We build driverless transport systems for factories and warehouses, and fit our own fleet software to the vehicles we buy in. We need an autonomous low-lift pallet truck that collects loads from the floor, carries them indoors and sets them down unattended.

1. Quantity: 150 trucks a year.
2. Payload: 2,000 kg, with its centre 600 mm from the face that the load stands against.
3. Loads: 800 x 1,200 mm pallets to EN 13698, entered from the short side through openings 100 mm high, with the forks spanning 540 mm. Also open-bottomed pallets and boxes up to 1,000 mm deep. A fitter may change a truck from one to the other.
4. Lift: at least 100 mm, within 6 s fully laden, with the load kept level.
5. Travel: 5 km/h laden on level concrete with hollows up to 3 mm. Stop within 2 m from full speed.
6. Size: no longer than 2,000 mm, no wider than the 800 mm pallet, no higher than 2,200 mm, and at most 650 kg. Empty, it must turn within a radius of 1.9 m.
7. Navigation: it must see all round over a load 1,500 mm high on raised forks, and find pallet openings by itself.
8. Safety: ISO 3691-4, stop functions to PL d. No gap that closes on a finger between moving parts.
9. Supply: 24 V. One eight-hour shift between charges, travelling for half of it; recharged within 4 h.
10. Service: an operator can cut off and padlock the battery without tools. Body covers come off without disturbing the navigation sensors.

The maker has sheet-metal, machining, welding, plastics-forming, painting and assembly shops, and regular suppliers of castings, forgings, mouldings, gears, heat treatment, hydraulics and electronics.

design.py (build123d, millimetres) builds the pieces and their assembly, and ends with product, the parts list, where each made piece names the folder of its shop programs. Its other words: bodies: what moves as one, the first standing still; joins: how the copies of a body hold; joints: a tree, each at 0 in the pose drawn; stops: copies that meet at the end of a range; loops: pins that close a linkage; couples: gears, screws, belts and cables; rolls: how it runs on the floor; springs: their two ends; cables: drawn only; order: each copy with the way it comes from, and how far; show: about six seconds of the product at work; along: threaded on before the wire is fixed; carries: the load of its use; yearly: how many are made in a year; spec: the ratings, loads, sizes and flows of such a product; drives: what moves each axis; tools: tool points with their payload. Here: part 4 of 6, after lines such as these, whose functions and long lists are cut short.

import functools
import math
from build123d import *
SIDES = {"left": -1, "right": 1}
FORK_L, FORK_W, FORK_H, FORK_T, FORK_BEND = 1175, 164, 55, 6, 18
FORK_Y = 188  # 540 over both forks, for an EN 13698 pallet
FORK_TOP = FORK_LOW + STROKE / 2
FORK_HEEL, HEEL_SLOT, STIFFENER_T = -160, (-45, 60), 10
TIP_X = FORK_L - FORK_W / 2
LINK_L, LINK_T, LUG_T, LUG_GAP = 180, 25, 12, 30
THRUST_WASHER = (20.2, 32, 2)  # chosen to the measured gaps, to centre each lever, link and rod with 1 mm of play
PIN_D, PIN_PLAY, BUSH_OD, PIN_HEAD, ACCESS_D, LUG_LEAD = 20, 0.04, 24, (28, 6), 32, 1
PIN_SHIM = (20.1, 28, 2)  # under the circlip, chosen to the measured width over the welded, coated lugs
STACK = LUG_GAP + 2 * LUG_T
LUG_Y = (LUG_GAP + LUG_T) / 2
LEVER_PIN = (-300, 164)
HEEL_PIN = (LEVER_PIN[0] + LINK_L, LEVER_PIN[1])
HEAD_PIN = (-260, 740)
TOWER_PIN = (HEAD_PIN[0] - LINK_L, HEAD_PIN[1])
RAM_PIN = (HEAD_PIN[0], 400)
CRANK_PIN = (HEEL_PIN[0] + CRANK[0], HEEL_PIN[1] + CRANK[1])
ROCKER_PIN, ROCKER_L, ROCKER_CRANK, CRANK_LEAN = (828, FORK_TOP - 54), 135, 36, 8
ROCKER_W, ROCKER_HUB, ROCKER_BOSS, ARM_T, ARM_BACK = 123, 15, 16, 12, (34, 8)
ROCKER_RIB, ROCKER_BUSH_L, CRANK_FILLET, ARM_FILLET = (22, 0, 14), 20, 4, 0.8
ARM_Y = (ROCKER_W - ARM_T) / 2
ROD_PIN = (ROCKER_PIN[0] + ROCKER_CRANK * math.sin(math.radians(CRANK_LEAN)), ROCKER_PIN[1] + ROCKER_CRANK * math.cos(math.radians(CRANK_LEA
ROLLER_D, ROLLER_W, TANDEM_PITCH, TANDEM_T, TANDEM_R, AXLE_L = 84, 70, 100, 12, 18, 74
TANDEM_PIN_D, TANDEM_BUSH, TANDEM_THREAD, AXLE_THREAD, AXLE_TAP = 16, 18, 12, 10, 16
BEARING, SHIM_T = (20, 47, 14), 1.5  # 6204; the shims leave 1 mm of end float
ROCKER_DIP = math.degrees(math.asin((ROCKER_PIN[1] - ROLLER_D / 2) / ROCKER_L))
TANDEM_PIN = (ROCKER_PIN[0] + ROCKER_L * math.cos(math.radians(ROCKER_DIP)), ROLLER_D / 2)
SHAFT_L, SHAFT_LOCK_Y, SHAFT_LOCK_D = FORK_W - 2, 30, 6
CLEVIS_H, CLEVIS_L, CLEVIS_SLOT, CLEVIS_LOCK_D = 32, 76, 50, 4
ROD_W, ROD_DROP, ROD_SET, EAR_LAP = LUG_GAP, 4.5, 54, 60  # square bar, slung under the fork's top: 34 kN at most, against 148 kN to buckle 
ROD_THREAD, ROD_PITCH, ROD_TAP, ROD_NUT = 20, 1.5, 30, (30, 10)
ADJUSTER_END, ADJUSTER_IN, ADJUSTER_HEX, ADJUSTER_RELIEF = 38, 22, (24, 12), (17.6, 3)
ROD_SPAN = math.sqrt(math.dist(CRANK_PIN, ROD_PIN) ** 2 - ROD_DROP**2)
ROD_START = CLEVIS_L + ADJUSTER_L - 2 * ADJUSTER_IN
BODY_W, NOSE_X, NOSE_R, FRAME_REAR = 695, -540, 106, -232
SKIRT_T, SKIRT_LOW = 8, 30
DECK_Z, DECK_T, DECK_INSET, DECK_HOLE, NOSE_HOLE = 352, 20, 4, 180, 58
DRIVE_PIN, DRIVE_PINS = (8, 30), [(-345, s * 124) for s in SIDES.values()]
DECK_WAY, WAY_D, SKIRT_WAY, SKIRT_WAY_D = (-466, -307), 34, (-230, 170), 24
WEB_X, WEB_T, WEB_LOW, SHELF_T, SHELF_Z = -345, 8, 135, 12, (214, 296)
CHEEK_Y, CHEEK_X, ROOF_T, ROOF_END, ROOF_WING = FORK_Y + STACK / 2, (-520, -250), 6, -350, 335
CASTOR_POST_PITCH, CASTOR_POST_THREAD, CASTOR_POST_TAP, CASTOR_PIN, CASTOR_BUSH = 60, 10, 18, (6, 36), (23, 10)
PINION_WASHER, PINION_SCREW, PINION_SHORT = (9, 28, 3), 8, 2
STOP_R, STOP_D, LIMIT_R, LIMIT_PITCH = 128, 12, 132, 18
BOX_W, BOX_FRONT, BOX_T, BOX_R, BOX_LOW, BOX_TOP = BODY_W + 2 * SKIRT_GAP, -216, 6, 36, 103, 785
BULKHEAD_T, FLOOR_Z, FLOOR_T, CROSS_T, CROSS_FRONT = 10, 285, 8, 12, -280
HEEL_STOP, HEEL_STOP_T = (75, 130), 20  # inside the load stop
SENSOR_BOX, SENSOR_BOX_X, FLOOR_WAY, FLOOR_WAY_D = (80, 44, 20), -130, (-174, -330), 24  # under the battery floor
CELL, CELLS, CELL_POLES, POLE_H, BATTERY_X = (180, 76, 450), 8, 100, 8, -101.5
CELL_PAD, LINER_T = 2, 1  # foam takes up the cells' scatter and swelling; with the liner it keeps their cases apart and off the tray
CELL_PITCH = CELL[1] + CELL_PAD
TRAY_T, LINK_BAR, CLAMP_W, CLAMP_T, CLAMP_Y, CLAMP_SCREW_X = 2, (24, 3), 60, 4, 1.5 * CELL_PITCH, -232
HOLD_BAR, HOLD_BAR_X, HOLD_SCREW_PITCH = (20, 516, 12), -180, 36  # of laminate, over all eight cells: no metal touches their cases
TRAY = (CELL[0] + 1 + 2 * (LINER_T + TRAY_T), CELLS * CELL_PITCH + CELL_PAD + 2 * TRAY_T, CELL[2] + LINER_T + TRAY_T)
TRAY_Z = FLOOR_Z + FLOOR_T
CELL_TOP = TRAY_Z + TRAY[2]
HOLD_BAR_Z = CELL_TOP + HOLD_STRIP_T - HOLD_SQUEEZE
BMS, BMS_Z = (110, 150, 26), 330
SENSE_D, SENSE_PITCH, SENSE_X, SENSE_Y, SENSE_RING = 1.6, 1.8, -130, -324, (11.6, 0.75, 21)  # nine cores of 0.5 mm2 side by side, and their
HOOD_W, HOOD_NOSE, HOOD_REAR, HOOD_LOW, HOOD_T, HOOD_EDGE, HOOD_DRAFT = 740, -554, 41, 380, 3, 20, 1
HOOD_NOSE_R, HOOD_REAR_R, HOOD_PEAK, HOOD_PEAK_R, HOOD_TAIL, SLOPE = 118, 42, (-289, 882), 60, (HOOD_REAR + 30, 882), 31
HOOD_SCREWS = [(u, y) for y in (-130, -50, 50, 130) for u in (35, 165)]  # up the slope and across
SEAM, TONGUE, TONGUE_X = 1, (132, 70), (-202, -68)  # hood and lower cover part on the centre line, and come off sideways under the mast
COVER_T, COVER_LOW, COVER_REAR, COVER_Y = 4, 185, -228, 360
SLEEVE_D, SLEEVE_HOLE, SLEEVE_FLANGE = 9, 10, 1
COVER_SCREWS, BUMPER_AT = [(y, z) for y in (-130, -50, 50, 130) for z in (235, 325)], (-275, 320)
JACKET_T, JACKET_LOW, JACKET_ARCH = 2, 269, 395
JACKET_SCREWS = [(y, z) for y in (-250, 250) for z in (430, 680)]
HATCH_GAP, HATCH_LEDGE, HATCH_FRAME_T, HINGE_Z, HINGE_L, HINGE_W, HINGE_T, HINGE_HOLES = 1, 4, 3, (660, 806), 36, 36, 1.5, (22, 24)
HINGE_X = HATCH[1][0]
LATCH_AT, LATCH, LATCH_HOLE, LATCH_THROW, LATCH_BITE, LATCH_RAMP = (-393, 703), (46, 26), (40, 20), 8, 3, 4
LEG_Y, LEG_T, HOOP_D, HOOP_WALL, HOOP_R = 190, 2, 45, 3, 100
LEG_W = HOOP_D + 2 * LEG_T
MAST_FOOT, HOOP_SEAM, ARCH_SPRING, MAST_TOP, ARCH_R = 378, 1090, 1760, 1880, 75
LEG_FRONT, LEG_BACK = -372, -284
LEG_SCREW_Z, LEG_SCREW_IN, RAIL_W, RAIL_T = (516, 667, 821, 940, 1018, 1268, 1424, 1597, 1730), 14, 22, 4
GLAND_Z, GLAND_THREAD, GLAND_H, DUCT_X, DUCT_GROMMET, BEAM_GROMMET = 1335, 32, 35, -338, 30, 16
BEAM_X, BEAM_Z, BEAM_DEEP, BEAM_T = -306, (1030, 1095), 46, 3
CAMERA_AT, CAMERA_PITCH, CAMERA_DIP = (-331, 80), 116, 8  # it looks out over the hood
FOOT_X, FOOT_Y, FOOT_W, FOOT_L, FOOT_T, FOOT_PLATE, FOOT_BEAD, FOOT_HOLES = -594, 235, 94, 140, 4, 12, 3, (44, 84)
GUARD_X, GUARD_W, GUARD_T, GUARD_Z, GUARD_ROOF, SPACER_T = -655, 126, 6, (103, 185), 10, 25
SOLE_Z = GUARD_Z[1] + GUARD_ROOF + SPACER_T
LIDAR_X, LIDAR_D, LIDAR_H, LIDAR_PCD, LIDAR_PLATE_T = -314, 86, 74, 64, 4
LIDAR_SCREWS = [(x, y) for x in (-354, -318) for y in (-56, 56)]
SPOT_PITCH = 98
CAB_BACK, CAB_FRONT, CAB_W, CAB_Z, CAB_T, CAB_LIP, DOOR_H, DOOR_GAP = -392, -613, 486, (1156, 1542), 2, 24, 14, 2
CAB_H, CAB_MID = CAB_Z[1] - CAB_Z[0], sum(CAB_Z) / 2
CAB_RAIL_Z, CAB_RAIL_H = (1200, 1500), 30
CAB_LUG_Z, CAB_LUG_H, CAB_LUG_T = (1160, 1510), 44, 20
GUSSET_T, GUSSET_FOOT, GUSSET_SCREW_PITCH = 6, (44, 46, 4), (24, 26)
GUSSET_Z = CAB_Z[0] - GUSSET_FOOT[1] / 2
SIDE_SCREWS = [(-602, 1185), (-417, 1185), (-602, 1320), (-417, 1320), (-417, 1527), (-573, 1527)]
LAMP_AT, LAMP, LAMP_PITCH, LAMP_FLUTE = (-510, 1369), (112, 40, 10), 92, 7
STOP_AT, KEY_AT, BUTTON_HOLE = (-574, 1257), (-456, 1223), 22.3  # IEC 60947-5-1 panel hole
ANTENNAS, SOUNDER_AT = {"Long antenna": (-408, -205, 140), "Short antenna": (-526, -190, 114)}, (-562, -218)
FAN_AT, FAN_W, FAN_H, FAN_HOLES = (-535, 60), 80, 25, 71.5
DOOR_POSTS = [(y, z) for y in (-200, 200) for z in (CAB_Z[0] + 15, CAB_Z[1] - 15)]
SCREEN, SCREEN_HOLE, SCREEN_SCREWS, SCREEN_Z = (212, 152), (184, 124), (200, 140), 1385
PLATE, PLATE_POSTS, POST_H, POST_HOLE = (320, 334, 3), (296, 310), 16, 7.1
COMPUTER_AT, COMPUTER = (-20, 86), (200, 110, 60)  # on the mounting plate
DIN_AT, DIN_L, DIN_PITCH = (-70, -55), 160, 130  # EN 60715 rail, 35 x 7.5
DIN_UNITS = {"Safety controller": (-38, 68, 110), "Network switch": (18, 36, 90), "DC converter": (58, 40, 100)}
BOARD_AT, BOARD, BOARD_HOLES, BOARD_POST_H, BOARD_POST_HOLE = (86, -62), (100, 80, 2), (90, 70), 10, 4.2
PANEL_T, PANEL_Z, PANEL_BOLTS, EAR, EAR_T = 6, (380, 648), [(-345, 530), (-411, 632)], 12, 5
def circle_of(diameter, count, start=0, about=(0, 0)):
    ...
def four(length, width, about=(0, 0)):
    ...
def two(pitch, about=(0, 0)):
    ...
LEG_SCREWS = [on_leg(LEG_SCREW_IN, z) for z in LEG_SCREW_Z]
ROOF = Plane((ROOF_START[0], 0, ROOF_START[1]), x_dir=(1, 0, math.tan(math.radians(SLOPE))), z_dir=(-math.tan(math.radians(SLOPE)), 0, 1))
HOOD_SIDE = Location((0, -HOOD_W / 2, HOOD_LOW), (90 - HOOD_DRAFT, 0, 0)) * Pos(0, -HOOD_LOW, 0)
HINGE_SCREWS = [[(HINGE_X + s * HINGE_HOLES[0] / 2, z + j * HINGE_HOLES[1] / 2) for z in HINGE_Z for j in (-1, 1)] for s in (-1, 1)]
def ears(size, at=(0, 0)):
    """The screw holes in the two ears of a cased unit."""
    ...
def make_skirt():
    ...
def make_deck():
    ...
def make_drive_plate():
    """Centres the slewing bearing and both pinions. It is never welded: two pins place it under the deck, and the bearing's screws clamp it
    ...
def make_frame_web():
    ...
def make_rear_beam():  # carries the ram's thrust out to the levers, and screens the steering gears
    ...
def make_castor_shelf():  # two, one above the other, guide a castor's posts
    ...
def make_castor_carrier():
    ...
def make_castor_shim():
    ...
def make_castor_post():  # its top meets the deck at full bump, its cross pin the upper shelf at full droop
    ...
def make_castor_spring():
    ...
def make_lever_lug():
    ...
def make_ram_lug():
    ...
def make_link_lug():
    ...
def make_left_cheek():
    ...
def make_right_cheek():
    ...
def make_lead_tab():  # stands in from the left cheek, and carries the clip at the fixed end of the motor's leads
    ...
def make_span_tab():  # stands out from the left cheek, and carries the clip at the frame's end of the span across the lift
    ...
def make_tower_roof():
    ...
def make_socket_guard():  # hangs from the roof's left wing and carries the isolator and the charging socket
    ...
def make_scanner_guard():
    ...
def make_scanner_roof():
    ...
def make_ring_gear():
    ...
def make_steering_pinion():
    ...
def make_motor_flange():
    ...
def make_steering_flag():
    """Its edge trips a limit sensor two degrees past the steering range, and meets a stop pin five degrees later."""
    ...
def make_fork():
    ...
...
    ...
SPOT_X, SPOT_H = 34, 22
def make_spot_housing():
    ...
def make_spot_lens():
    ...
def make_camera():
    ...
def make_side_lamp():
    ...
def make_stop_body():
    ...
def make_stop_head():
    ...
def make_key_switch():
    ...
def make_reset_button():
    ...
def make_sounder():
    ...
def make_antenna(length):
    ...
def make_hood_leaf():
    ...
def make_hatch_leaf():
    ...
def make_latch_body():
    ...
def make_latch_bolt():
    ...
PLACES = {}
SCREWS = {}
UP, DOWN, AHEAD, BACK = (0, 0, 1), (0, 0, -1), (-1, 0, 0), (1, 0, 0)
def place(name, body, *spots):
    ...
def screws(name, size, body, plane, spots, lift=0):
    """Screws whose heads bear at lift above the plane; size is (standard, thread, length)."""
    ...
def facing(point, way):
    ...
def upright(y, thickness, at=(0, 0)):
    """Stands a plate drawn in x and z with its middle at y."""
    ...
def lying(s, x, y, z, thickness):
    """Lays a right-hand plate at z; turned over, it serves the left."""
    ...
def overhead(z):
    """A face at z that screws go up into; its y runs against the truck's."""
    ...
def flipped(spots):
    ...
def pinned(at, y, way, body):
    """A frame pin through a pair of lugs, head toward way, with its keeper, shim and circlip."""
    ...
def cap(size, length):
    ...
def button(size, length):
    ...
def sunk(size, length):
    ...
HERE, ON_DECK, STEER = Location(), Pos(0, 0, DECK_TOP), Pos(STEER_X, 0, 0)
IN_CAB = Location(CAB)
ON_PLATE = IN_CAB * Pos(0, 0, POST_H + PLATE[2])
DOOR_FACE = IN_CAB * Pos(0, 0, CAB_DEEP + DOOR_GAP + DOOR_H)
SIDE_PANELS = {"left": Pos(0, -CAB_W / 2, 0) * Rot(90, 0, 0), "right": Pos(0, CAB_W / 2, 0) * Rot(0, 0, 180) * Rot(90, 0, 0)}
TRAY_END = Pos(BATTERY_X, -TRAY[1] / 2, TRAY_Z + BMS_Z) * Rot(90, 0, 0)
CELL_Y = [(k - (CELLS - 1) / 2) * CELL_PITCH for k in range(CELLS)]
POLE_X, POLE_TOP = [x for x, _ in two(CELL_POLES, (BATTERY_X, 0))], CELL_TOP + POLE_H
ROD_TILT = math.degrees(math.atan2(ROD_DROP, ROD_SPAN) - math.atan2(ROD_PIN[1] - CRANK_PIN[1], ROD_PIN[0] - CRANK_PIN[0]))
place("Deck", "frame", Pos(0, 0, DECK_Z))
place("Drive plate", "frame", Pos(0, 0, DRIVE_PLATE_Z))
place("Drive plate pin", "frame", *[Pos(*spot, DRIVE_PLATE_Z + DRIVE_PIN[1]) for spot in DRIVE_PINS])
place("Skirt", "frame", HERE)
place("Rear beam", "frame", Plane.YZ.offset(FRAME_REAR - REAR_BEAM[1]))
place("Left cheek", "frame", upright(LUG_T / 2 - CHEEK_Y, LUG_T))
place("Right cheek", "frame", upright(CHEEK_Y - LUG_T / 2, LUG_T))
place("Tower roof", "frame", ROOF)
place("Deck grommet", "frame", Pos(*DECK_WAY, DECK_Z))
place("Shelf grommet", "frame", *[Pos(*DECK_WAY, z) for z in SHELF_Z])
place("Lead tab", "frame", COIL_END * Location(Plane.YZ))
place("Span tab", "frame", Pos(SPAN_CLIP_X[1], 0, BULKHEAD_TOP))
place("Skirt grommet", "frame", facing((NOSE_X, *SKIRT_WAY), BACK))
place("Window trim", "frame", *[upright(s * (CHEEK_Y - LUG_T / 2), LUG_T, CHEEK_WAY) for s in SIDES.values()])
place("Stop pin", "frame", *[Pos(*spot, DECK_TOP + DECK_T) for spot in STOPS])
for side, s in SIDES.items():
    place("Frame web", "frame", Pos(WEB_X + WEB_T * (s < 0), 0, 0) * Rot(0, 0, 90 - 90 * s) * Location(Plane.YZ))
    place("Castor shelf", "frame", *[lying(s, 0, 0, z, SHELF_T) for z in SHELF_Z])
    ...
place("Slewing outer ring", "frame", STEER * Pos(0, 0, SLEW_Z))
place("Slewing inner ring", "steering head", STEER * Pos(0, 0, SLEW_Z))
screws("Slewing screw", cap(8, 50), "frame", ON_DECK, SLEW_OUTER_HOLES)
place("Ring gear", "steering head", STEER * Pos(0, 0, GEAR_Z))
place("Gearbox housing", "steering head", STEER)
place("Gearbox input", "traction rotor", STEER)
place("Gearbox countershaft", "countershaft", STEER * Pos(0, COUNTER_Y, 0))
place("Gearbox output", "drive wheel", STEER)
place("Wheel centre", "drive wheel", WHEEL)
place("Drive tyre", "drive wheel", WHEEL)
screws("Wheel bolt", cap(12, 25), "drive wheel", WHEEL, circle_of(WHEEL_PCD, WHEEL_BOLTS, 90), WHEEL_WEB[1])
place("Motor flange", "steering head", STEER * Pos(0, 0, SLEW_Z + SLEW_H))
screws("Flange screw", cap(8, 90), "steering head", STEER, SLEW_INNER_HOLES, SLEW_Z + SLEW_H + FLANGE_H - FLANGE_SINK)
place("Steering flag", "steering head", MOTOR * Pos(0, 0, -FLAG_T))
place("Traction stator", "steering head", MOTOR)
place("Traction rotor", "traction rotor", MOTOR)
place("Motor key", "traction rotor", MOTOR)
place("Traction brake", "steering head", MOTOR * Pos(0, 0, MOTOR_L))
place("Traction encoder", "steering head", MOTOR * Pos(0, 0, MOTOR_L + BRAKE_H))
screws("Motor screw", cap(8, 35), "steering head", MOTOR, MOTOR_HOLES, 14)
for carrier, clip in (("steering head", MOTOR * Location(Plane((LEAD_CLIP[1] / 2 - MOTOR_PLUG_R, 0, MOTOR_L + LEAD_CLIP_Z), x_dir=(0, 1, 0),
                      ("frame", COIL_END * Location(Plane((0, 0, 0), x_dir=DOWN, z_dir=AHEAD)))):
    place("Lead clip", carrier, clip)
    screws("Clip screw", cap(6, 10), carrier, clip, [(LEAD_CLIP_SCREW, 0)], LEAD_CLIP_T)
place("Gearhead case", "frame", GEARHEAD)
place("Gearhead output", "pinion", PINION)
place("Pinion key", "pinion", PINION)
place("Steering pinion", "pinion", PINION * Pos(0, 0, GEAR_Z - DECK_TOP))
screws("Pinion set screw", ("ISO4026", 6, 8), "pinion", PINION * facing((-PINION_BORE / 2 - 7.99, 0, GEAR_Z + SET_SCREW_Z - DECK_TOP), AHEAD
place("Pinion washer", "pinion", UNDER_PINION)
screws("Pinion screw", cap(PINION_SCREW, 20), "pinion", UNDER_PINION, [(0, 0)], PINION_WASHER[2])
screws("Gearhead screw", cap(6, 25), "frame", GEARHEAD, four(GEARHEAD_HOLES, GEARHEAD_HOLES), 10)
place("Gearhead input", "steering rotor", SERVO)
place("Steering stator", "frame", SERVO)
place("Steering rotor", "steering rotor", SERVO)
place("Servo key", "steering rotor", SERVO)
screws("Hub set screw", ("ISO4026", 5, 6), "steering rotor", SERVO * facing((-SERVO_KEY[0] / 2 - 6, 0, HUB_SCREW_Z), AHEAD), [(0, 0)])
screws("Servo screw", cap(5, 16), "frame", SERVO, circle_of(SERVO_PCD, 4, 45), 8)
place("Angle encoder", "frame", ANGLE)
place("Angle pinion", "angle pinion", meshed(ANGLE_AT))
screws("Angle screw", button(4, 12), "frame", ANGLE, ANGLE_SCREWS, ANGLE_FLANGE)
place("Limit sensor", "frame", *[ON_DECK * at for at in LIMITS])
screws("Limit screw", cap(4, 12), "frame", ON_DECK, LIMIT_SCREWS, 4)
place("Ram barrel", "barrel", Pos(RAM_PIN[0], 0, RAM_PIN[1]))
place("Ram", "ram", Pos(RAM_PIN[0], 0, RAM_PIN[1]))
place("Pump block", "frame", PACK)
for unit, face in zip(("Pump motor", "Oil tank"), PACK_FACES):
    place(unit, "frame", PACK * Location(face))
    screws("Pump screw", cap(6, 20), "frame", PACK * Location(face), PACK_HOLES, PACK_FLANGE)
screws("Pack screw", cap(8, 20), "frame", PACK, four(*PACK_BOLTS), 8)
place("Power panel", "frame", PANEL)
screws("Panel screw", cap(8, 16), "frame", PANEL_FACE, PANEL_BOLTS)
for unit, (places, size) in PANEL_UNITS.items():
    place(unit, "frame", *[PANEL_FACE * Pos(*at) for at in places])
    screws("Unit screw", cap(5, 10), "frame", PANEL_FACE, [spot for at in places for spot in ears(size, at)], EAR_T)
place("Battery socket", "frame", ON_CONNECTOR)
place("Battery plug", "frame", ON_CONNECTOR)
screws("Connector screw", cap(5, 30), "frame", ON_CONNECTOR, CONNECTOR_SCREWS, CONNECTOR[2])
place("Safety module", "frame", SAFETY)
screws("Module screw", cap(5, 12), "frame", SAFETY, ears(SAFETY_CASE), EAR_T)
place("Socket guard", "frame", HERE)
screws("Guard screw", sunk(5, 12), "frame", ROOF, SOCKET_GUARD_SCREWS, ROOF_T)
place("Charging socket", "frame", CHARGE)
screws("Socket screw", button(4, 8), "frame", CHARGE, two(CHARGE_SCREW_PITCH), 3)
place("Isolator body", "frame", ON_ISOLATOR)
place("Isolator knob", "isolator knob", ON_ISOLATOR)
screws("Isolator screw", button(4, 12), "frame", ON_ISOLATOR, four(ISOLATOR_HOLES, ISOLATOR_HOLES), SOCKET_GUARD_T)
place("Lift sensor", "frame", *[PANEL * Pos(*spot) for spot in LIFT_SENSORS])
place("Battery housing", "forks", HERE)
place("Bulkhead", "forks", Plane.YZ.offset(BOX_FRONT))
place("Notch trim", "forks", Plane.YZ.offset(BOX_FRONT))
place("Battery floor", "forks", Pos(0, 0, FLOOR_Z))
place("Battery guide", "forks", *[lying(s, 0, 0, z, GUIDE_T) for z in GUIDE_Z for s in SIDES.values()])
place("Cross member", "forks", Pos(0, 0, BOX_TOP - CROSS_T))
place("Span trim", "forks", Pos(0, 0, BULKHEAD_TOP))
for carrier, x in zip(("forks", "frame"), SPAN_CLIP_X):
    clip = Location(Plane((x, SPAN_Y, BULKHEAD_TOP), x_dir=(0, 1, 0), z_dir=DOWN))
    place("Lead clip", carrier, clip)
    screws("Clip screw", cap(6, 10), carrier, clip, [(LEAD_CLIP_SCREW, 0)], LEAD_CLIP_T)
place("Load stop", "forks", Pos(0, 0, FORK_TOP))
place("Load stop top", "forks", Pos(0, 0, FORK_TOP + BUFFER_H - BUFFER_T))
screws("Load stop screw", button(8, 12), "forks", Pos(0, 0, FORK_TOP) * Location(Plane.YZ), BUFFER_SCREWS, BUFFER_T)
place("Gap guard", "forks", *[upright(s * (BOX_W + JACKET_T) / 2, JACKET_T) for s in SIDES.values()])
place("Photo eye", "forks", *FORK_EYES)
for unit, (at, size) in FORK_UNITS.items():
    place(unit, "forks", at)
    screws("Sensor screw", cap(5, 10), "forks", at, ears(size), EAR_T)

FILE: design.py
place("Floor grommet", "forks", Pos(*FLOOR_WAY, FLOOR_Z))
place("Head lug", "forks", *[upright(y + j * LUG_Y, LUG_T, HEAD_PIN) for y in (-FORK_Y, 0, FORK_Y) for j in (-1, 1)])
pinned(RAM_PIN, 0, 1, "frame")
pinned(HEAD_PIN, 0, -1, "forks")

for side, s in SIDES.items():
    y = s * FORK_Y
    place("Fork", "forks", Pos(0, y, FORK_TOP))
    place("Fork tip", "forks", Pos(TIP_X, y, FORK_TOP))
    place("Heel stop", "forks", upright(y, HEEL_STOP_T, (0, FORK_TOP)))
    place("Heel lug", "forks", *[upright(y + j * LUG_Y, LUG_T, HEEL_PIN) for j in (-1, 1)])
    place("Heel cheek", "forks", *[upright(y + j * (FORK_W + STIFFENER_T) / 2, STIFFENER_T) for j in (-1, 1)])
    place("Fork stiffener", "forks", *[upright(y + j * ((FORK_W - STIFFENER_T) / 2 - FORK_T), STIFFENER_T, (0, FORK_TOP)) for j in (-1, 1)])
    block_y = FORK_W / 2 - FORK_T - LUG_T
    place("Pivot block", "forks", *[upright(y + j * (block_y + LUG_T / 2), LUG_T, ROCKER_PIN) for j in (-1, 1)])
    place("Rocker bush", "forks", *[upright(y + j * (FORK_W - ROCKER_BUSH_L) / 2, ROCKER_BUSH_L, ROCKER_PIN) for j in (-1, 1)])
    place("Lever", f"{side} lever", upright(y, LINK_T, LEVER_PIN))
    for part, eyes in (("lever", (LEVER_PIN, HEEL_PIN, CRANK_PIN)), ("link", (TOWER_PIN, HEAD_PIN)), ("rocker", (ROD_PIN,))):
        place("Link bush", f"{side} {part}", *[upright(y, LINK_T, at) for at in eyes])
        place("Thrust washer", f"{side} {part}", *[upright(y + j * (LINK_T + THRUST_WASHER[2]) / 2, THRUST_WASHER[2], at) for j in (-1, 1) for at in eyes])
    place("Upper link", f"{side} link", upright(y, LINK_T, TOWER_PIN))
    for at, carrier in ((LEVER_PIN, "frame"), (HEEL_PIN, "forks"), (TOWER_PIN, "frame"), (HEAD_PIN, "forks")):
        pinned(at, y, s, carrier)
    for name, at, carrier, width in (("Skirt plug", LEVER_PIN, "frame", BODY_W), ("Housing plug", HEEL_PIN, "forks", BOX_W)):
        place(name, carrier, facing((at[0], s * width / 2, at[1]), (0, s, 0)))
    crank = Pos(CRANK_PIN[0], y, CRANK_PIN[1]) * Rot(0, ROD_TILT, 0)
    eye = crank * Pos(ROD_SPAN, 0, ROD_DROP)
    place("Clevis", f"{side} rod", crank)
    for name, x in (("Rod adjuster", CLEVIS_L - ADJUSTER_IN), ("Clevis nut", CLEVIS_L), ("Rod nut", ROD_START - ROD_NUT[1]), ("Push rod", ROD_START)):
        place(name, f"{side} rod", crank * Location(Plane.YZ.offset(x)))
    place("Rod ear", f"{side} rod", *[eye * upright(j * LUG_Y, LUG_T) for j in (-1, 1)])
    for end in (crank, eye):
        place("Clevis pin", f"{side} rod", end * upright(0, STACK))
        place("Clevis cross pin", f"{side} rod", end * Pos(0, LUG_Y, 15))
    rocker = Pos(ROCKER_PIN[0], y, ROCKER_PIN[1]) * Rot(0, ROCKER_DIP, 0)
    place("Rocker", f"{side} rocker", rocker)
    place("Rocker shaft", f"{side} rocker", rocker * upright(0, SHAFT_L))
    place("Shaft cross pin", f"{side} rocker", rocker * Pos(0, SHAFT_LOCK_Y, 15))
    for j in (-1, 1):
        outward = Pos(TANDEM_PIN[0], y, TANDEM_PIN[1]) * Rot(-90 * j, 0, 0)
        plate = outward * Pos(0, 0, AXLE_L / 2)
        place("Tandem bush", f"{side} rocker", outward * Pos(0, 0, ARM_Y - ARM_T / 2))
        place("Tandem plate", f"{side} tandem", plate)
        place("Tandem sleeve", f"{side} tandem", plate * Pos(0, 0, TANDEM_T))
        screws("Tandem screw", cap(TANDEM_THREAD, 25), f"{side} tandem", plate, [(0, 0)], TANDEM_T + ARM_T + 1)
        screws("Axle screw", sunk(AXLE_THREAD, 25), f"{side} tandem", plate, two(TANDEM_PITCH), TANDEM_T)
    for end, at in zip(("inner", "outer"), two(TANDEM_PITCH, TANDEM_PIN)):
        place("Roller axle", f"{side} tandem", upright(y, AXLE_L, at))
        place("Load roller", f"{side} {end} roller", upright(y, 0, at))
        for j in (-1, 1):
            seat = upright(y + j * (ROLLER_W - BEARING[2]) / 2, BEARING[2], at)
            place("Bearing inner ring", f"{side} tandem", seat)
            place("Bearing outer ring", f"{side} {end} roller", seat)
            place("Roller shim", f"{side} tandem", upright(y + j * (ROLLER_W + SHIM_T) / 2, SHIM_T, at))

# Battery
place("Battery tray", "forks", Pos(BATTERY_X, 0, TRAY_Z))
place("Tray side", "forks", *[Pos(BATTERY_X + x, 0, TRAY_Z) * Location(Plane.YZ) for x in (-TRAY[0] / 2, TRAY[0] / 2 - TRAY_T)])
place("Tray liner", "forks", Pos(BATTERY_X, 0, TRAY_Z + TRAY_T))
place("Cell", "forks", *[Pos(BATTERY_X, y, CELL_TOP - CELL[2]) for y in CELL_Y])
place("Cell pad", "forks", *[upright((k - CELLS / 2) * CELL_PITCH, CELL_PAD, (BATTERY_X, CELL_TOP - CELL[2])) for k in range(CELLS + 1)])
place("Cell link", "forks", *[Pos(POLE_X[(k + 1) % 2], CELL_Y[k] + CELL_PITCH / 2, POLE_TOP) * Rot(0, 0, 90) for k in range(CELLS - 1)])
LUGS = [Pos(POLE_X[0], y, POLE_TOP) * Rot(0, 0, angle) for y, angle in ((CELL_Y[0], 200), (CELL_Y[-1], -30))]
place("Cable lug", "forks", *LUGS)
TAPS = [(POLE_X[0], CELL_Y[0])] + [(POLE_X[(k + 1) % 2], y) for k, y in enumerate(CELL_Y)]  # the plus pole, every link and the minus pole
SENSE_EYES = [Pos(*spot, POLE_TOP + LINK_BAR[1]) * Rot(0, 0, -90) for spot in TAPS]
place("Sense terminal", "forks", *SENSE_EYES)
for spot in [(x, y) for x in POLE_X for y in CELL_Y]:
    screws("Pole screw", cap(8, 16), "forks", HERE, [spot], POLE_TOP + LINK_BAR[1] + SENSE_RING[1] * (spot in TAPS))
place("Battery monitor", "forks", TRAY_END)
place("Monitor stud", "forks", *[TRAY_END * Pos(*spot, -TRAY_T) for spot in ears(BMS)])
place("Monitor nut", "forks", *[TRAY_END * Pos(*spot, EAR_T) for spot in ears(BMS)])
place("Battery clamp", "forks", *[Pos(CLAMP_SCREW_X, s * CLAMP_Y, BOX_TOP) for s in SIDES.values()])
ON_CELLS = Pos(HOLD_BAR_X, 0, HOLD_BAR_Z)
place("Cell bar", "forks", ON_CELLS)
place("Cell bar strip", "forks", ON_CELLS)
screws("Cell bar screw", button(5, 12), "forks", ON_CELLS, HOLD_SCREWS, HOLD_BAR[2] + CLAMP_T)
screws("Clamp screw", button(8, 16), "forks", HERE, [(CLAMP_SCREW_X, s * CLAMP_Y) for s in SIDES.values()], BOX_TOP + CLAMP_T)

# Covers
NOSE = Location(Plane((NOSE_X, 0, 0), x_dir=(0, -1, 0), z_dir=AHEAD))
place("Battery cover", "forks", HERE)
screws("Battery cover screw", button(5, 8), "forks", Plane.YZ, JACKET_SCREWS, JACKET_T)
for side, s in SIDES.items():
    place(f"{side.title()} lower cover", "frame", HERE)
    place("Cover bumper", "frame", facing((BUMPER_AT[0], s * BODY_W / 2, BUMPER_AT[1]), (0, s, 0)))
    place(f"{side.title()} hood", "frame", HERE)
place("Cover sleeve", "frame", *[NOSE * Pos(*spot, COVER_T) for spot in COVER_SCREWS])
screws("Lower cover screw", button(6, 12), "frame", NOSE, COVER_SCREWS, COVER_T + SLEEVE_FLANGE)
HOOD_TOP = Pos(HOOD_PEAK[0], 0, HOOD_PEAK[1]) * Rot(0, math.degrees(math.atan2(HOOD_PEAK[1] - HOOD_TAIL[1], HOOD_TAIL[0] - HOOD_PEAK[0])), 0)
place("Hood tongue", "frame", *[HOOD_TOP * Pos(x - HOOD_PEAK[0], s * 10, -2 * HOOD_T) for x, s in zip(TONGUE_X, SIDES.values())])
place("Hood sleeve", "frame", *[Location(ROOF) * Pos(*spot, ROOF_T + HOOD_T) for spot in HOOD_SCREWS])
screws("Hood screw", button(6, 12), "frame", ROOF, HOOD_SCREWS, ROOF_T + HOOD_T + SLEEVE_FLANGE)
place("Hatch frame", "frame", HOOD_SIDE * Pos(0, 0, -HOOD_T))
place("Hatch", "hatch", HOOD_SIDE)
place("Hood leaf", "frame", *[HOOD_SIDE * Pos(HINGE_X, z) for z in HINGE_Z])
place("Hatch leaf", "hatch", *[HOOD_SIDE * Pos(HINGE_X, z) for z in HINGE_Z])
screws("Hatch leaf screw", button(3, 5), "hatch", HOOD_SIDE, HINGE_SCREWS[0], HINGE_T)
screws("Hood leaf screw", button(3, 8), "frame", HOOD_SIDE, HINGE_SCREWS[1], HINGE_T)
place("Latch body", "hatch", HOOD_SIDE * Pos(*LATCH_AT))
place("Latch bolt", "latch", HOOD_SIDE * Pos(*LATCH_AT))

# Mast
LIDAR = Pos(LIDAR_X, 0, MAST_TOP + LIDAR_PLATE_T)
SPOT, CAMERA = Pos(DUCT_X, 0, 0) * overhead(MAST_TOP - LEG_W), Pos(*CAMERA_AT, 0) * overhead(BEAM_Z[0])
place("Mast hoop", "frame", HERE)
place("Outer arch", "frame", HERE)
place("Inner arch", "frame", HERE)
place("Arch face", "frame", Plane.YZ.offset(LEG_FRONT))
place("Mast beam", "frame", HERE)
place("Beam grommet", "frame", upright(LEG_Y - (LEG_W - LEG_T) / 2, LEG_T, (CAMERA_AT[0] - 4, sum(BEAM_Z) / 2)))
place("Cabinet rail", "frame", *[Pos((LEG_FRONT + CAB_BACK) / 2, 0, z) for z in CAB_RAIL_Z])
for side, s in SIDES.items():
    outer = LEG_Y + LEG_W / 2
    place("Mast cheek", "frame", upright(s * (outer - LEG_W + LEG_T / 2), LEG_T))
    place("Mast strip", "frame", Pos(0, s * LEG_Y, 0))
    place("Duct grommet", "frame", facing((LEG_FRONT, s * LEG_Y, GLAND_Z), BACK))
    place("Mast rail", "frame", upright(s * (outer - LEG_T - RAIL_T / 2), RAIL_T))
    place("Mast cover", "frame", upright(s * (outer - LEG_T / 2), LEG_T))
    SCREWS["Mast cover screw"] = button(4, 6)
    place("Mast cover screw", "frame", *[facing((x, s * outer, z), (0, s, 0)) for x, z in LEG_SCREWS])
    place("Leg tube", "frame", Pos(0, s * LEG_Y, 0))
    place("Gland cover", "frame", upright(s * (outer - LEG_T / 2), LEG_T))
    place("Cabinet lug", "frame", *[upright(s * (outer + CAB_LUG_T / 2), CAB_LUG_T, (0, z)) for z in CAB_LUG_Z])
    gusset_seat = Plane((LEG_FRONT, s * LEG_Y, GUSSET_Z), x_dir=(0, -1, 0), z_dir=AHEAD)
    place("Gusset foot", "frame", gusset_seat)
    place("Cabinet gusset", "frame", upright(s * LEG_Y, GUSSET_T, (LEG_FRONT - GUSSET_FOOT[2], CAB_Z[0])))
    screws("Gusset screw", cap(5, 10), "frame", gusset_seat, four(*GUSSET_SCREW_PITCH), GUSSET_FOOT[2])
    place("Foot spacer", "frame", lying(s, FOOT_X, FOOT_Y, SOLE_Z - SPACER_T, SPACER_T))
    place("Foot sole", "frame", lying(s, FOOT_X, FOOT_Y, SOLE_Z, FOOT_PLATE))
    place("Foot shell", "frame", lying(s, FOOT_X, FOOT_Y, (SOLE_Z + MAST_FOOT) / 2, 0))
    place("Foot top", "frame", lying(s, FOOT_X, FOOT_Y, MAST_FOOT - FOOT_PLATE, FOOT_PLATE))
    screws("Foot screw", cap(10, 45), "frame", overhead(GUARD_Z[1]), flipped(four(*FOOT_HOLES, (FOOT_X, s * FOOT_Y))))
place("Lidar plate", "frame", LIDAR * Pos(0, 0, -LIDAR_PLATE_T))
place("Lidar guard", "frame", LIDAR)
place("Lidar base", "frame", LIDAR)
place("Lidar head", "frame", LIDAR)
screws("Lidar screw", sunk(4, 10), "frame", LIDAR * overhead(-LIDAR_PLATE_T), circle_of(LIDAR_PCD, 3))
screws("Lidar plate screw", button(4, 8), "frame", HERE, LIDAR_SCREWS, MAST_TOP + LIDAR_PLATE_T)
place("Spot housing", "frame", SPOT)
place("Spot lens", "frame", SPOT * Pos(SPOT_X, 0, SPOT_H))
screws("Spot screw", button(4, 8), "frame", SPOT, [(0, y) for y, _ in two(SPOT_PITCH)], 4)
place("Camera", "frame", CAMERA)
screws("Camera screw", button(4, 10), "frame", CAMERA, [(0, y) for y, _ in two(CAMERA_PITCH)], 4)

# Cabinet
GLANDS = [IN_CAB * Pos(*spot, CAB_T) for spot in two(2 * LEG_Y, (0, GLAND_Z - CAB_MID))]  # dome inside, lock nut in the gap to the mast
POSTS = [(y, z - CAB_MID) for y, z in DOOR_POSTS]
place("Cabinet", "frame", IN_CAB)
place("Cabinet side", "frame", *[upright(s * (CAB_W - CAB_T) / 2, CAB_T) for s in SIDES.values()])
screws("Cabinet screw", cap(8, 16), "frame", IN_CAB, [spot for z in CAB_RAIL_Z for spot in two(2 * LEG_Y, (0, z - CAB_MID))], CAB_T)
place("Cabinet post", "frame", *[IN_CAB * Pos(*spot) for spot in four(*PLATE_POSTS)], *[IN_CAB * Pos(*spot, CAB_DEEP - CAB_T) for spot in POSTS])
place("Gland", "frame", *GLANDS)
place("Gland nut", "frame", *[at * overhead(-CAB_T) * Rot(0, 0, 30) for at in GLANDS])
place("Mounting plate", "frame", IN_CAB * Pos(0, 0, POST_H))
screws("Plate screw", button(4, 10), "frame", ON_PLATE, four(*PLATE_POSTS))
place("Computer", "frame", ON_PLATE * Pos(*COMPUTER_AT))
screws("Computer screw", cap(5, 10), "frame", ON_PLATE, ears(COMPUTER, COMPUTER_AT), EAR_T)
place("DIN rail", "frame", ON_PLATE * Pos(*DIN_AT))
screws("Rail screw", button(5, 6), "frame", ON_PLATE, two(DIN_PITCH, DIN_AT), 1)
for unit, (x, _, _) in DIN_UNITS.items():
    place(unit, "frame", ON_PLATE * Pos(DIN_AT[0] + x, DIN_AT[1]))
place("Board post", "frame", *[ON_PLATE * Pos(*spot, -PLATE[2]) for spot in four(*BOARD_HOLES, BOARD_AT)])
ON_BOARD = ON_PLATE * Pos(*BOARD_AT, BOARD_POST_H - PLATE[2])
place("Interface board", "frame", ON_BOARD)
screws("Board screw", cap(3, 8), "frame", ON_BOARD, four(*BOARD_HOLES), BOARD[2])
place("Fan", "frame", Pos(*FAN_AT, CAB_Z[0] + CAB_T))
screws("Fan screw", button(4, 10), "frame", overhead(CAB_Z[0]), flipped(four(FAN_HOLES, FAN_HOLES, FAN_AT)))
for antenna, (x, y, _) in ANTENNAS.items():
    place(antenna, "frame", Pos(x, y, CAB_Z[1]))
    place("Antenna nut", "frame", Pos(x, y, 0) * overhead(CAB_Z[1] - CAB_T))
place("Left side panel", "frame", SIDE_PANELS["left"])
place("Right side panel", "frame", SIDE_PANELS["right"])


def on_side(side, spot, lift=0):
    """A place on the outside of a side panel."""
    return SIDE_PANELS[side] * Pos(-SIDES[side] * spot[0], spot[1], CAB_T + lift)


SCREWS["Side panel screw"], SCREWS["Lamp screw"] = button(4, 8), button(4, 10)
for side in SIDES:
    place("Side panel screw", "frame", *[on_side(side, spot) for spot in SIDE_SCREWS])
    place("Side lamp", "frame", on_side(side, LAMP_AT))
    place("Lamp screw", "frame", *[on_side(side, spot, LAMP[2] - 4) for spot in two(LAMP_PITCH, LAMP_AT)])
    place("Stop body", "frame", on_side(side, STOP_AT))
    place("Stop head", f"{side} stop button", on_side(side, STOP_AT))
    place("Panel nut", "frame", on_side(side, STOP_AT) * overhead(-CAB_T))
place("Key switch", "frame", on_side("left", KEY_AT))
place("Sounder", "frame", Pos(*SOUNDER_AT, CAB_Z[1]))
place("Reset button", "frame", on_side("right", KEY_AT))
place("Panel nut", "frame", *[on_side(side, KEY_AT) * overhead(-CAB_T) for side in SIDES], Pos(*SOUNDER_AT, 0) * overhead(CAB_Z[1] - CAB_T))
place("Cabinet front", "frame", DOOR_FACE * Rot(0, 180, 0))
screws("Front screw", button(4, 10), "frame", DOOR_FACE, POSTS)
place("Touch screen", "frame", DOOR_FACE * Pos(0, SCREEN_Z - CAB_MID))
screws("Screen screw", button(4, 8), "frame", DOOR_FACE, four(*SCREEN_SCREWS, (0, SCREEN_Z - CAB_MID)), 4)

# A clinch nut behind the sheet for each of these screws: the sheet, and the grip under the head
CLINCHED = {}
for screw, sheets, grip in (("Lidar plate screw", ["Outer arch-1"], LIDAR_PLATE_T + LEG_T), ("Spot screw", ["Inner arch-1"], 4 + LEG_T), ("Camera screw", ["Mast beam-1"], 4 + BEAM_T),
                            ("Gusset screw", ["Mast strip-1", "Mast strip-2"], GUSSET_FOOT[2] + LEG_T),
                            ("Side panel screw", ["Cabinet side-1", "Cabinet side-2"], 2 * CAB_T), ("Lamp screw", ["Left side panel-1", "Right side panel-1"], LAMP[2] - 4 + CAB_T),
                            ("Screen screw", ["Cabinet front-1"], 4 + CAB_T), ("Computer screw", ["Mounting plate-1"], EAR_T + PLATE[2]), ("Rail screw", ["Mounting plate-1"], 1 + PLATE[2])):
    nut = f"Clinch nut M{SCREWS[screw][1]}"
    for k, (_, at) in enumerate(PLACES[screw]):
        place(nut, "frame", at * overhead(-grip))
        CLINCHED.setdefault(sheets[k * len(sheets) // len(PLACES[screw])], []).append((nut, len(PLACES[nut])))


def copies(name, piece=None):
    piece = piece or make_screw(*SCREWS[name])
    return [at * piece for _, at in PLACES[name]]


if __name__ == "__main__":
    assembly = Compound(children=[
        *copies("Deck", make_deck()),  # Deck
        *copies("Drive plate", make_drive_plate()),  # Drive plate
        *copies("Drive plate pin", make_spring_pin(*DRIVE_PIN)),  # Drive plate pin
        *copies("Skirt", make_skirt()),  # Skirt
        *copies("Rear beam", make_rear_beam()),  # Rear beam
        *copies("Left cheek", make_left_cheek()),  # Left cheek
        *copies("Right cheek", make_right_cheek()),  # Right cheek
        *copies("Tower roof", make_tower_roof()),  # Tower roof
        *copies("Deck grommet", make_grommet(WAY_D, DECK_T)),  # Deck grommet
        *copies("Shelf grommet", make_grommet(WAY_D, SHELF_T)),  # Shelf grommet
        *copies("Lead tab", make_lead_tab()),  # Lead tab
        *copies("Span tab", make_span_tab()),  # Span tab
        *copies("Skirt grommet", make_grommet(SKIRT_WAY_D, SKIRT_T)),  # Skirt grommet
        *copies("Window trim", make_window_trim()),  # Window trim
        *copies("Stop pin", make_spring_pin(STOP_D, 2 * DECK_T)),  # Stop pin
        *copies("Frame web", make_frame_web()),  # Frame web
        *copies("Castor shelf", make_castor_shelf()),  # Castor shelf
        *copies("Lever lug", make_lever_lug()),  # Lever lug
        *copies("Ram lug", make_ram_lug()),  # Ram lug
        *copies("Link lug", make_link_lug()),  # Link lug
        *copies("Scanner guard", make_scanner_guard()),  # Scanner guard
        *copies("Scanner roof", make_scanner_roof()),  # Scanner roof
        *copies("Scanner", make_scanner()),  # Scanner
        *copies("Scanner screw"),  # Scanner screw
        *copies("Castor bush", make_bush(PIN_D, *CASTOR_BUSH)),  # Castor bush
        *copies("Castor spring", make_castor_spring()),  # Castor spring
        *copies("Castor carrier", make_castor_carrier()),  # Castor carrier
        *copies("Castor post", make_castor_post()),  # Castor post
        *copies("Post screw"),  # Post screw
        *copies("Post cross pin", make_spring_pin(*CASTOR_PIN)),  # Post cross pin
        *copies("Castor shim", make_castor_shim()),  # Castor shim
        *copies("Castor plate", make_castor_plate()),  # Castor plate
        *copies("Castor fork", make_castor_fork()),  # Castor fork
        *copies("Castor wheel", make_castor_wheel()),  # Castor wheel
        *copies("Castor screw"),  # Castor screw
        *copies("Slewing outer ring", make_slewing_outer()),  # Slewing outer ring
        *copies("Slewing inner ring", make_slewing_inner()),  # Slewing inner ring
        *copies("Slewing screw"),  # Slewing screw
        *copies("Ring gear", make_ring_gear()),  # Ring gear
        *copies("Gearbox housing", make_gearbox_housing()),  # Gearbox housing
        *copies("Gearbox input", make_gearbox_input()),  # Gearbox input
        *copies("Gearbox countershaft", make_gearbox_countershaft()),  # Gearbox countershaft
        *copies("Gearbox output", make_gearbox_output()),  # Gearbox output
        *copies("Wheel centre", make_wheel_centre()),  # Wheel centre
        *copies("Drive tyre", make_drive_tyre()),  # Drive tyre
        *copies("Wheel bolt"),  # Wheel bolt
        *copies("Motor flange", make_motor_flange()),  # Motor flange
        *copies("Flange screw"),  # Flange screw
        *copies("Steering flag", make_steering_flag()),  # Steering flag
        *copies("Traction stator", make_traction_stator()),  # Traction stator
        *copies("Traction rotor", make_traction_rotor()),  # Traction rotor
        *copies("Motor key", make_key(*MOTOR_KEY)),  # Motor key
        *copies("Traction brake", make_traction_brake()),  # Traction brake
        *copies("Traction encoder", make_traction_encoder()),  # Traction encoder
        *copies("Motor screw"),  # Motor screw
        *copies("Lead clip", make_lead_clip()),  # Lead clip
        *copies("Clip screw"),  # Clip screw
        *copies("Gearhead case", make_gearhead_case()),  # Gearhead case
        *copies("Gearhead output", make_gearhead_output()),  # Gearhead output
        *copies("Pinion key", make_key(*PINION_KEY)),  # Pinion key
        *copies("Steering pinion", make_steering_pinion()),  # Steering pinion

        *copies("Pinion set screw"),  # Pinion set screw
        *copies("Pinion washer", make_ring(*PINION_WASHER)),  # Pinion washer
        *copies("Pinion screw"),  # Pinion screw
        *copies("Gearhead screw"),  # Gearhead screw
        *copies("Gearhead input", make_gearhead_input()),  # Gearhead input
        *copies("Steering stator", make_steering_stator()),  # Steering stator
        *copies("Steering rotor", make_steering_rotor()),  # Steering rotor
        *copies("Servo key", make_key(*SERVO_KEY)),  # Servo key
        *copies("Hub set screw"),  # Hub set screw
        *copies("Servo screw"),  # Servo screw
        *copies("Angle encoder", make_angle_encoder()),  # Angle encoder
        *copies("Angle pinion", make_angle_pinion()),  # Angle pinion
        *copies("Angle screw"),  # Angle screw
        *copies("Limit sensor", make_limit_sensor()),  # Limit sensor
        *copies("Limit screw"),  # Limit screw
        *copies("Ram barrel", make_ram_barrel()),  # Ram barrel
        *copies("Ram", make_ram()),  # Ram
        *copies("Pump block", make_pump_block()),  # Pump block
        *copies("Pump motor", make_pump_motor()),  # Pump motor
        *copies("Pump screw"),  # Pump screw
        *copies("Oil tank", make_oil_tank()),  # Oil tank
        *copies("Pack screw"),  # Pack screw
        *copies("Power panel", make_power_panel()),  # Power panel
        *copies("Panel screw"),  # Panel screw
        *copies("Traction controller", make_panel_unit("Traction controller")),  # Traction controller
        *copies("Unit screw"),  # Unit screw
        *copies("Steering controller", make_panel_unit("Steering controller")),  # Steering controller
        *copies("Main contactor", make_panel_unit("Main contactor")),  # Main contactor
        *copies("Pump contactor", make_panel_unit("Pump contactor")),  # Pump contactor
        *copies("Fuse block", make_panel_unit("Fuse block")),  # Fuse block
        *copies("Battery socket", make_battery_socket()),  # Battery socket
        *copies("Battery plug", make_battery_plug()),  # Battery plug
        *copies("Connector screw"),  # Connector screw
        *copies("Safety module", make_safety_module()),  # Safety module
        *copies("Module screw"),  # Module screw
        *copies("Socket guard", make_socket_guard()),  # Socket guard
        *copies("Guard screw"),  # Guard screw
        *copies("Charging socket", make_charging_socket()),  # Charging socket
        *copies("Socket screw"),  # Socket screw
        *copies("Isolator body", make_isolator_body()),  # Isolator body
        *copies("Isolator knob", make_isolator_knob()),  # Isolator knob
        *copies("Isolator screw"),  # Isolator screw
        *copies("Lift sensor", make_lift_sensor()),  # Lift sensor
        *copies("Battery housing", make_battery_housing()),  # Battery housing
        *copies("Bulkhead", make_bulkhead()),  # Bulkhead
        *copies("Notch trim", make_notch_trim()),  # Notch trim
        *copies("Battery floor", make_battery_floor()),  # Battery floor
        *copies("Battery guide", make_battery_guide()),  # Battery guide
        *copies("Cross member", make_cross_member()),  # Cross member
        *copies("Span trim", make_span_trim()),  # Span trim
        *copies("Load stop", make_load_stop()),  # Load stop
        *copies("Load stop top", make_load_stop_top()),  # Load stop top
        *copies("Load stop screw"),  # Load stop screw
        *copies("Gap guard", make_gap_guard()),  # Gap guard
        *copies("Photo eye", make_photo_eye()),  # Photo eye
        *copies("Pallet camera", make_pallet_camera()),  # Pallet camera
        *copies("Sensor box", cased_unit(SENSOR_BOX, *TERMINALS["Sensor box"])),  # Sensor box
        *copies("Sensor screw"),  # Sensor screw
        *copies("Floor grommet", make_grommet(FLOOR_WAY_D, FLOOR_T)),  # Floor grommet
        *copies("Head lug", make_head_lug()),  # Head lug
        *copies("Pin keeper", make_pin_keeper()),  # Pin keeper
        *copies("Frame pin", make_frame_pin()),  # Frame pin
        *copies("Pin shim", make_ring(*PIN_SHIM)),  # Pin shim
        *copies("Circlip", make_circlip()),  # Circlip
        *copies("Fork", make_fork()),  # Fork
        *copies("Fork tip", make_fork_tip()),  # Fork tip
        *copies("Heel stop", make_heel_stop()),  # Heel stop
        *copies("Heel lug", make_heel_lug()),  # Heel lug
        *copies("Heel cheek", make_heel_cheek()),  # Heel cheek
        *copies("Fork stiffener", make_fork_stiffener()),  # Fork stiffener
        *copies("Pivot block", make_pivot_block()),  # Pivot block
        *copies("Rocker bush", make_bush(PIN_D, BUSH_OD, ROCKER_BUSH_L)),  # Rocker bush
        *copies("Lever", make_lever()),  # Lever
        *copies("Link bush", make_bush(PIN_D, BUSH_OD, LINK_T)),  # Link bush
        *copies("Thrust washer", make_ring(*THRUST_WASHER)),  # Thrust washer
        *copies("Upper link", make_upper_link()),  # Upper link
        *copies("Skirt plug", make_blanking_plug(SKIRT_T)),  # Skirt plug
        *copies("Housing plug", make_blanking_plug(BOX_T)),  # Housing plug
        *copies("Push rod", make_push_rod()),  # Push rod
        *copies("Rod ear", make_rod_ear()),  # Rod ear
        *copies("Rod adjuster", make_rod_adjuster()),  # Rod adjuster
        *copies("Clevis", make_clevis()),  # Clevis
        *copies("Rod nut", make_nut(ROD_THREAD, *ROD_NUT)),  # Rod nut
        *copies("Clevis nut", make_nut(ROD_THREAD, *ROD_NUT)),  # Clevis nut
        *copies("Clevis pin", make_clevis_pin()),  # Clevis pin
        *copies("Clevis cross pin", make_spring_pin(CLEVIS_LOCK_D, 30)),  # Clevis cross pin
        *copies("Rocker", make_rocker()),  # Rocker
        *copies("Rocker shaft", make_rocker_shaft()),  # Rocker shaft
        *copies("Shaft cross pin", make_spring_pin(SHAFT_LOCK_D, 30)),  # Shaft cross pin
        *copies("Tandem bush", make_bush(TANDEM_PIN_D, TANDEM_BUSH, ARM_T)),  # Tandem bush
        *copies("Tandem plate", make_tandem_plate()),  # Tandem plate
        *copies("Tandem sleeve", make_ring(TANDEM_THREAD + 0.1, TANDEM_PIN_D - PIN_PLAY, ARM_T + 1)),  # Tandem sleeve
        *copies("Tandem screw"),  # Tandem screw
        *copies("Axle screw"),  # Axle screw
        *copies("Roller axle", make_roller_axle()),  # Roller axle
        *copies("Load roller", make_load_roller()),  # Load roller
        *copies("Bearing inner ring", make_ring(BEARING[0], 28.6, BEARING[2])),  # Bearing inner ring
        *copies("Bearing outer ring", make_ring(28.7, *BEARING[1:])),  # Bearing outer ring
        *copies("Roller shim", make_ring(20.1, 28, SHIM_T)),  # Roller shim
        *copies("Battery tray", make_battery_tray()),  # Battery tray
        *copies("Tray side", make_tray_side()),  # Tray side
        *copies("Tray liner", make_tray_liner()),  # Tray liner
        *copies("Cell", make_cell()),  # Cell
        *copies("Cell pad", make_cell_pad()),  # Cell pad
        *copies("Cell link", make_cell_link()),  # Cell link
        *copies("Cable lug", make_cable_lug()),  # Cable lug
        *copies("Sense terminal", make_sense_terminal()),  # Sense terminal
        *copies("Pole screw"),  # Pole screw
        *copies("Battery monitor", make_battery_monitor()),  # Battery monitor
        *copies("Monitor stud", make_stud(5, 15)),  # Monitor stud
        *copies("Monitor nut", make_nut(5, 8, 4.7)),  # Monitor nut
        *copies("Battery clamp", make_battery_clamp()),  # Battery clamp
        *copies("Cell bar", make_cell_bar()),  # Cell bar
        *copies("Cell bar strip", make_cell_bar_strip()),  # Cell bar strip
        *copies("Cell bar screw"),  # Cell bar screw
        *copies("Clamp screw"),  # Clamp screw
        *copies("Battery cover", make_battery_cover()),  # Battery cover
        *copies("Battery cover screw"),  # Battery cover screw
        *copies("Left lower cover", make_left_lower_cover()),  # Left lower cover
        *copies("Cover bumper", make_cover_bumper()),  # Cover bumper
        *copies("Left hood", make_left_hood()),  # Left hood
        *copies("Right lower cover", make_right_lower_cover()),  # Right lower cover
        *copies("Right hood", make_right_hood()),  # Right hood
        *copies("Cover sleeve", make_sleeve(COVER_T)),  # Cover sleeve
        *copies("Lower cover screw"),  # Lower cover screw
        *copies("Hood tongue", make_hood_tongue()),  # Hood tongue
        *copies("Hood sleeve", make_sleeve(HOOD_T)),  # Hood sleeve
        *copies("Hood screw"),  # Hood screw
        *copies("Hatch frame", make_hatch_frame()),  # Hatch frame
        *copies("Hatch", make_hatch()),  # Hatch
        *copies("Hood leaf", make_hood_leaf()),  # Hood leaf
        *copies("Hatch leaf", make_hatch_leaf()),  # Hatch leaf
        *copies("Hatch leaf screw"),  # Hatch leaf screw
        *copies("Hood leaf screw"),  # Hood leaf screw
        *copies("Latch body", make_latch_body()),  # Latch body
        *copies("Latch bolt", make_latch_bolt()),  # Latch bolt
        *copies("Mast hoop", make_mast_hoop()),  # Mast hoop
        *copies("Leg tube", make_leg_tube()),  # Leg tube
        *copies("Outer arch", make_outer_arch()),  # Outer arch
        *copies("Inner arch", make_inner_arch()),  # Inner arch
        *copies("Arch face", make_arch_face()),  # Arch face
        *copies("Mast beam", make_mast_beam()),  # Mast beam
        *copies("Beam grommet", make_grommet(BEAM_GROMMET, LEG_T)),  # Beam grommet
        *copies("Cabinet rail", make_cabinet_rail()),  # Cabinet rail
        *copies("Mast cheek", make_mast_cheek()),  # Mast cheek
        *copies("Mast strip", make_mast_strip()),  # Mast strip
        *copies("Duct grommet", make_grommet(DUCT_GROMMET, LEG_T)),  # Duct grommet
        *copies("Mast rail", make_mast_rail()),  # Mast rail
        *copies("Mast cover", make_mast_cover()),  # Mast cover
        *copies("Mast cover screw"),  # Mast cover screw
        *copies("Cabinet gusset", make_cabinet_gusset()),  # Cabinet gusset
        *copies("Gusset foot", make_gusset_foot()),  # Gusset foot
        *copies("Gusset screw"),  # Gusset screw
        *copies("Gland cover", make_gland_cover()),  # Gland cover
        *copies("Cabinet lug", make_cabinet_lug()),  # Cabinet lug
        *copies("Foot spacer", make_foot_spacer()),  # Foot spacer
        *copies("Foot sole", make_foot_sole()),  # Foot sole
        *copies("Foot shell", make_foot_shell()),  # Foot shell
        *copies("Foot top", make_foot_top()),  # Foot top
        *copies("Foot screw"),  # Foot screw
        *copies("Lidar plate", make_lidar_plate()),  # Lidar plate
        *copies("Lidar guard", make_lidar_guard()),  # Lidar guard
        *copies("Lidar base", make_lidar_base()),  # Lidar base
        *copies("Lidar head", make_lidar_head()),  # Lidar head
        *copies("Lidar screw"),  # Lidar screw
        *copies("Lidar plate screw"),  # Lidar plate screw
        *copies("Spot housing", make_spot_housing()),  # Spot housing
        *copies("Spot lens", make_spot_lens()),  # Spot lens
        *copies("Spot screw"),  # Spot screw
        *copies("Camera", make_camera()),  # Camera
        *copies("Camera screw"),  # Camera screw
        *copies("Cabinet", make_cabinet()),  # Cabinet
        *copies("Cabinet side", make_cabinet_side()),  # Cabinet side
        *copies("Cabinet screw"),  # Cabinet screw
        *copies("Cabinet post", make_ring(4, POST_HOLE, POST_H)),  # Cabinet post
        *copies("Gland", make_gland()),  # Gland
        *copies("Gland nut", make_nut(GLAND_THREAD, 41, 7)),  # Gland nut
        *copies("Mounting plate", make_mounting_plate()),  # Mounting plate
        *copies("Plate screw"),  # Plate screw
        *copies("Computer", cased_unit(COMPUTER, *TERMINALS["Computer"], fins=8)),  # Computer
        *copies("Computer screw"),  # Computer screw
        *copies("DIN rail", make_din_rail()),  # DIN rail
        *copies("Rail screw"),  # Rail screw
        *copies("Safety controller", make_din_unit("Safety controller")),  # Safety controller
        *copies("Network switch", make_din_unit("Network switch")),  # Network switch
        *copies("DC converter", make_din_unit("DC converter")),  # DC converter
        *copies("Board post", make_ring(3, BOARD_POST_HOLE, BOARD_POST_H)),  # Board post
        *copies("Interface board", make_interface_board()),  # Interface board
        *copies("Board screw"),  # Board screw
        *copies("Fan", make_fan()),  # Fan
        *copies("Fan screw"),  # Fan screw
        *copies("Long antenna", make_antenna(ANTENNAS["Long antenna"][2])),  # Long antenna
        *copies("Antenna nut", make_nut(6, 10, 3)),  # Antenna nut
        *copies("Short antenna", make_antenna(ANTENNAS["Short antenna"][2])),  # Short antenna
        *copies("Left side panel", make_left_side_panel()),  # Left side panel
        *copies("Right side panel", make_right_side_panel()),  # Right side panel
        *copies("Side panel screw"),  # Side panel screw
        *copies("Side lamp", make_side_lamp()),  # Side lamp
        *copies("Lamp screw"),  # Lamp screw
        *copies("Stop body", make_stop_body()),  # Stop body
        *copies("Stop head", make_stop_head()),  # Stop head
        *copies("Panel nut", make_nut(22, 26, 5)),  # Panel nut
        *copies("Key switch", make_key_switch()),  # Key switch
        *copies("Reset button", make_reset_button()),  # Reset button
        *copies("Sounder", make_sounder()),  # Sounder
        *copies("Cabinet front", make_cabinet_front()),  # Cabinet front
        *copies("Front screw"),  # Front screw
        *copies("Touch screen", make_screen()),  # Touch screen
        *copies("Screen screw"),  # Screen screw
        *copies("Clinch nut M4", make_clinch_nut(4, 7.9)),  # Clinch nut M4
        *copies("Clinch nut M5", make_clinch_nut(5, 8.7)),  # Clinch nut M5
    ])


def named(name, *numbers, body=None):
    """The names of a piece's copies: all, those with these numbers, or those on a body."""
    return [f"{name}-{k}" for k, (on, _) in enumerate(PLACES[name], 1) if (not numbers or k in numbers) and body in (None, on)]


def made(name, material, finish, **more):
    return {name: {"folder": name.lower().replace(" ", "_"), "material": material, "finish": finish, **more}}


def bought(name, what, finish=None, grams=None, material=None, **more):
    return {name: {key: value for key, value in {"bought": what, "finish": finish, "grams": grams, "material": material, **more}.items() if value is not None}}


def tapped(size, pitch, spots, z0, z1, plane=Plane.XY, male=False):
    return [{"male": male, "d": size, "pitch": pitch, "from": plane.from_local_coords((*spot, z0)), "to": plane.from_local_coords((*spot, z1))} for spot in spots]


def stud(size, pitch, z0, z1):
    return tapped(size, pitch, [(0, 0)], z0, z1, male=True)


S355, S235, DC01, ALLOY, ALUMINIUM = "structural steel S355", "mild steel S235", "steel DC01", "alloy steel 42CrMo4", "aluminium 5052-H32"
BLACK, FORK_GREY, WHITE, ZINC = "#17181b paint", "#2b303a paint", "#e4e9ec paint", "zinc steel"
GEARBOX = "helical and bevel wheel gearbox 21.3:1, taper roller bearings, lip seal, 1000 kg"
TRACTION = "AC servo motor 24 V 1.75 kW, 5.58 N m, 3000 rpm, with 20 N m spring brake and sine-cosine safety encoder"
STEERING = "servo motor 24 V 400 W, 1.28 N m, 3000 rpm, with absolute encoder"
PLANETARY = "planetary gearbox 50:1, 110 N m, 20 mm shaft in a long bearing, for a 60 mm servo"
SLEWING = "four-point ball slewing bearing 122 x 226 x 34, sealed"
CYLINDER = "hydraulic cylinder, single-acting, ram 45 x 120, bushed eyes for 20 mm pins, 200 bar, with a hose-burst valve in its G1/4 port"
POWER_PACK = "hydraulic pump unit 3 l/min, with relief valve 180 bar, check valve, strainer, flow regulator and 24 V lowering solenoid"
CASTOR = "swivel castor, top plate 104 x 100, 100 x 40 polyurethane, 300 kg"
WHEEL_UNIT = "drive wheel 254 x 75, polyurethane on cast iron"
LINED = "mild steel strip with sintered bronze and PTFE lining"
WOUND = "glass-fibre epoxy with a woven PTFE lining"
ANGLE_ENCODER = "absolute multiturn safety encoder 24 V for slewing rings, two channels, with a pinion of 20 teeth, module 2.5"
BATTERY_CONNECTOR = "two-pole battery connector pair 24 V 250 A, keyed and touch-safe, with pilot contacts"
BATTERY_SWITCH = "rotary battery isolator switch 48 V 300 A, 500 A for 5 min, breaks under load, off and on detented, padlockable, M10 studs"
STOP_BUTTON = "emergency stop switch for a 22 mm hole, 44 deep, 40 mm mushroom, twist release, two NC contacts"
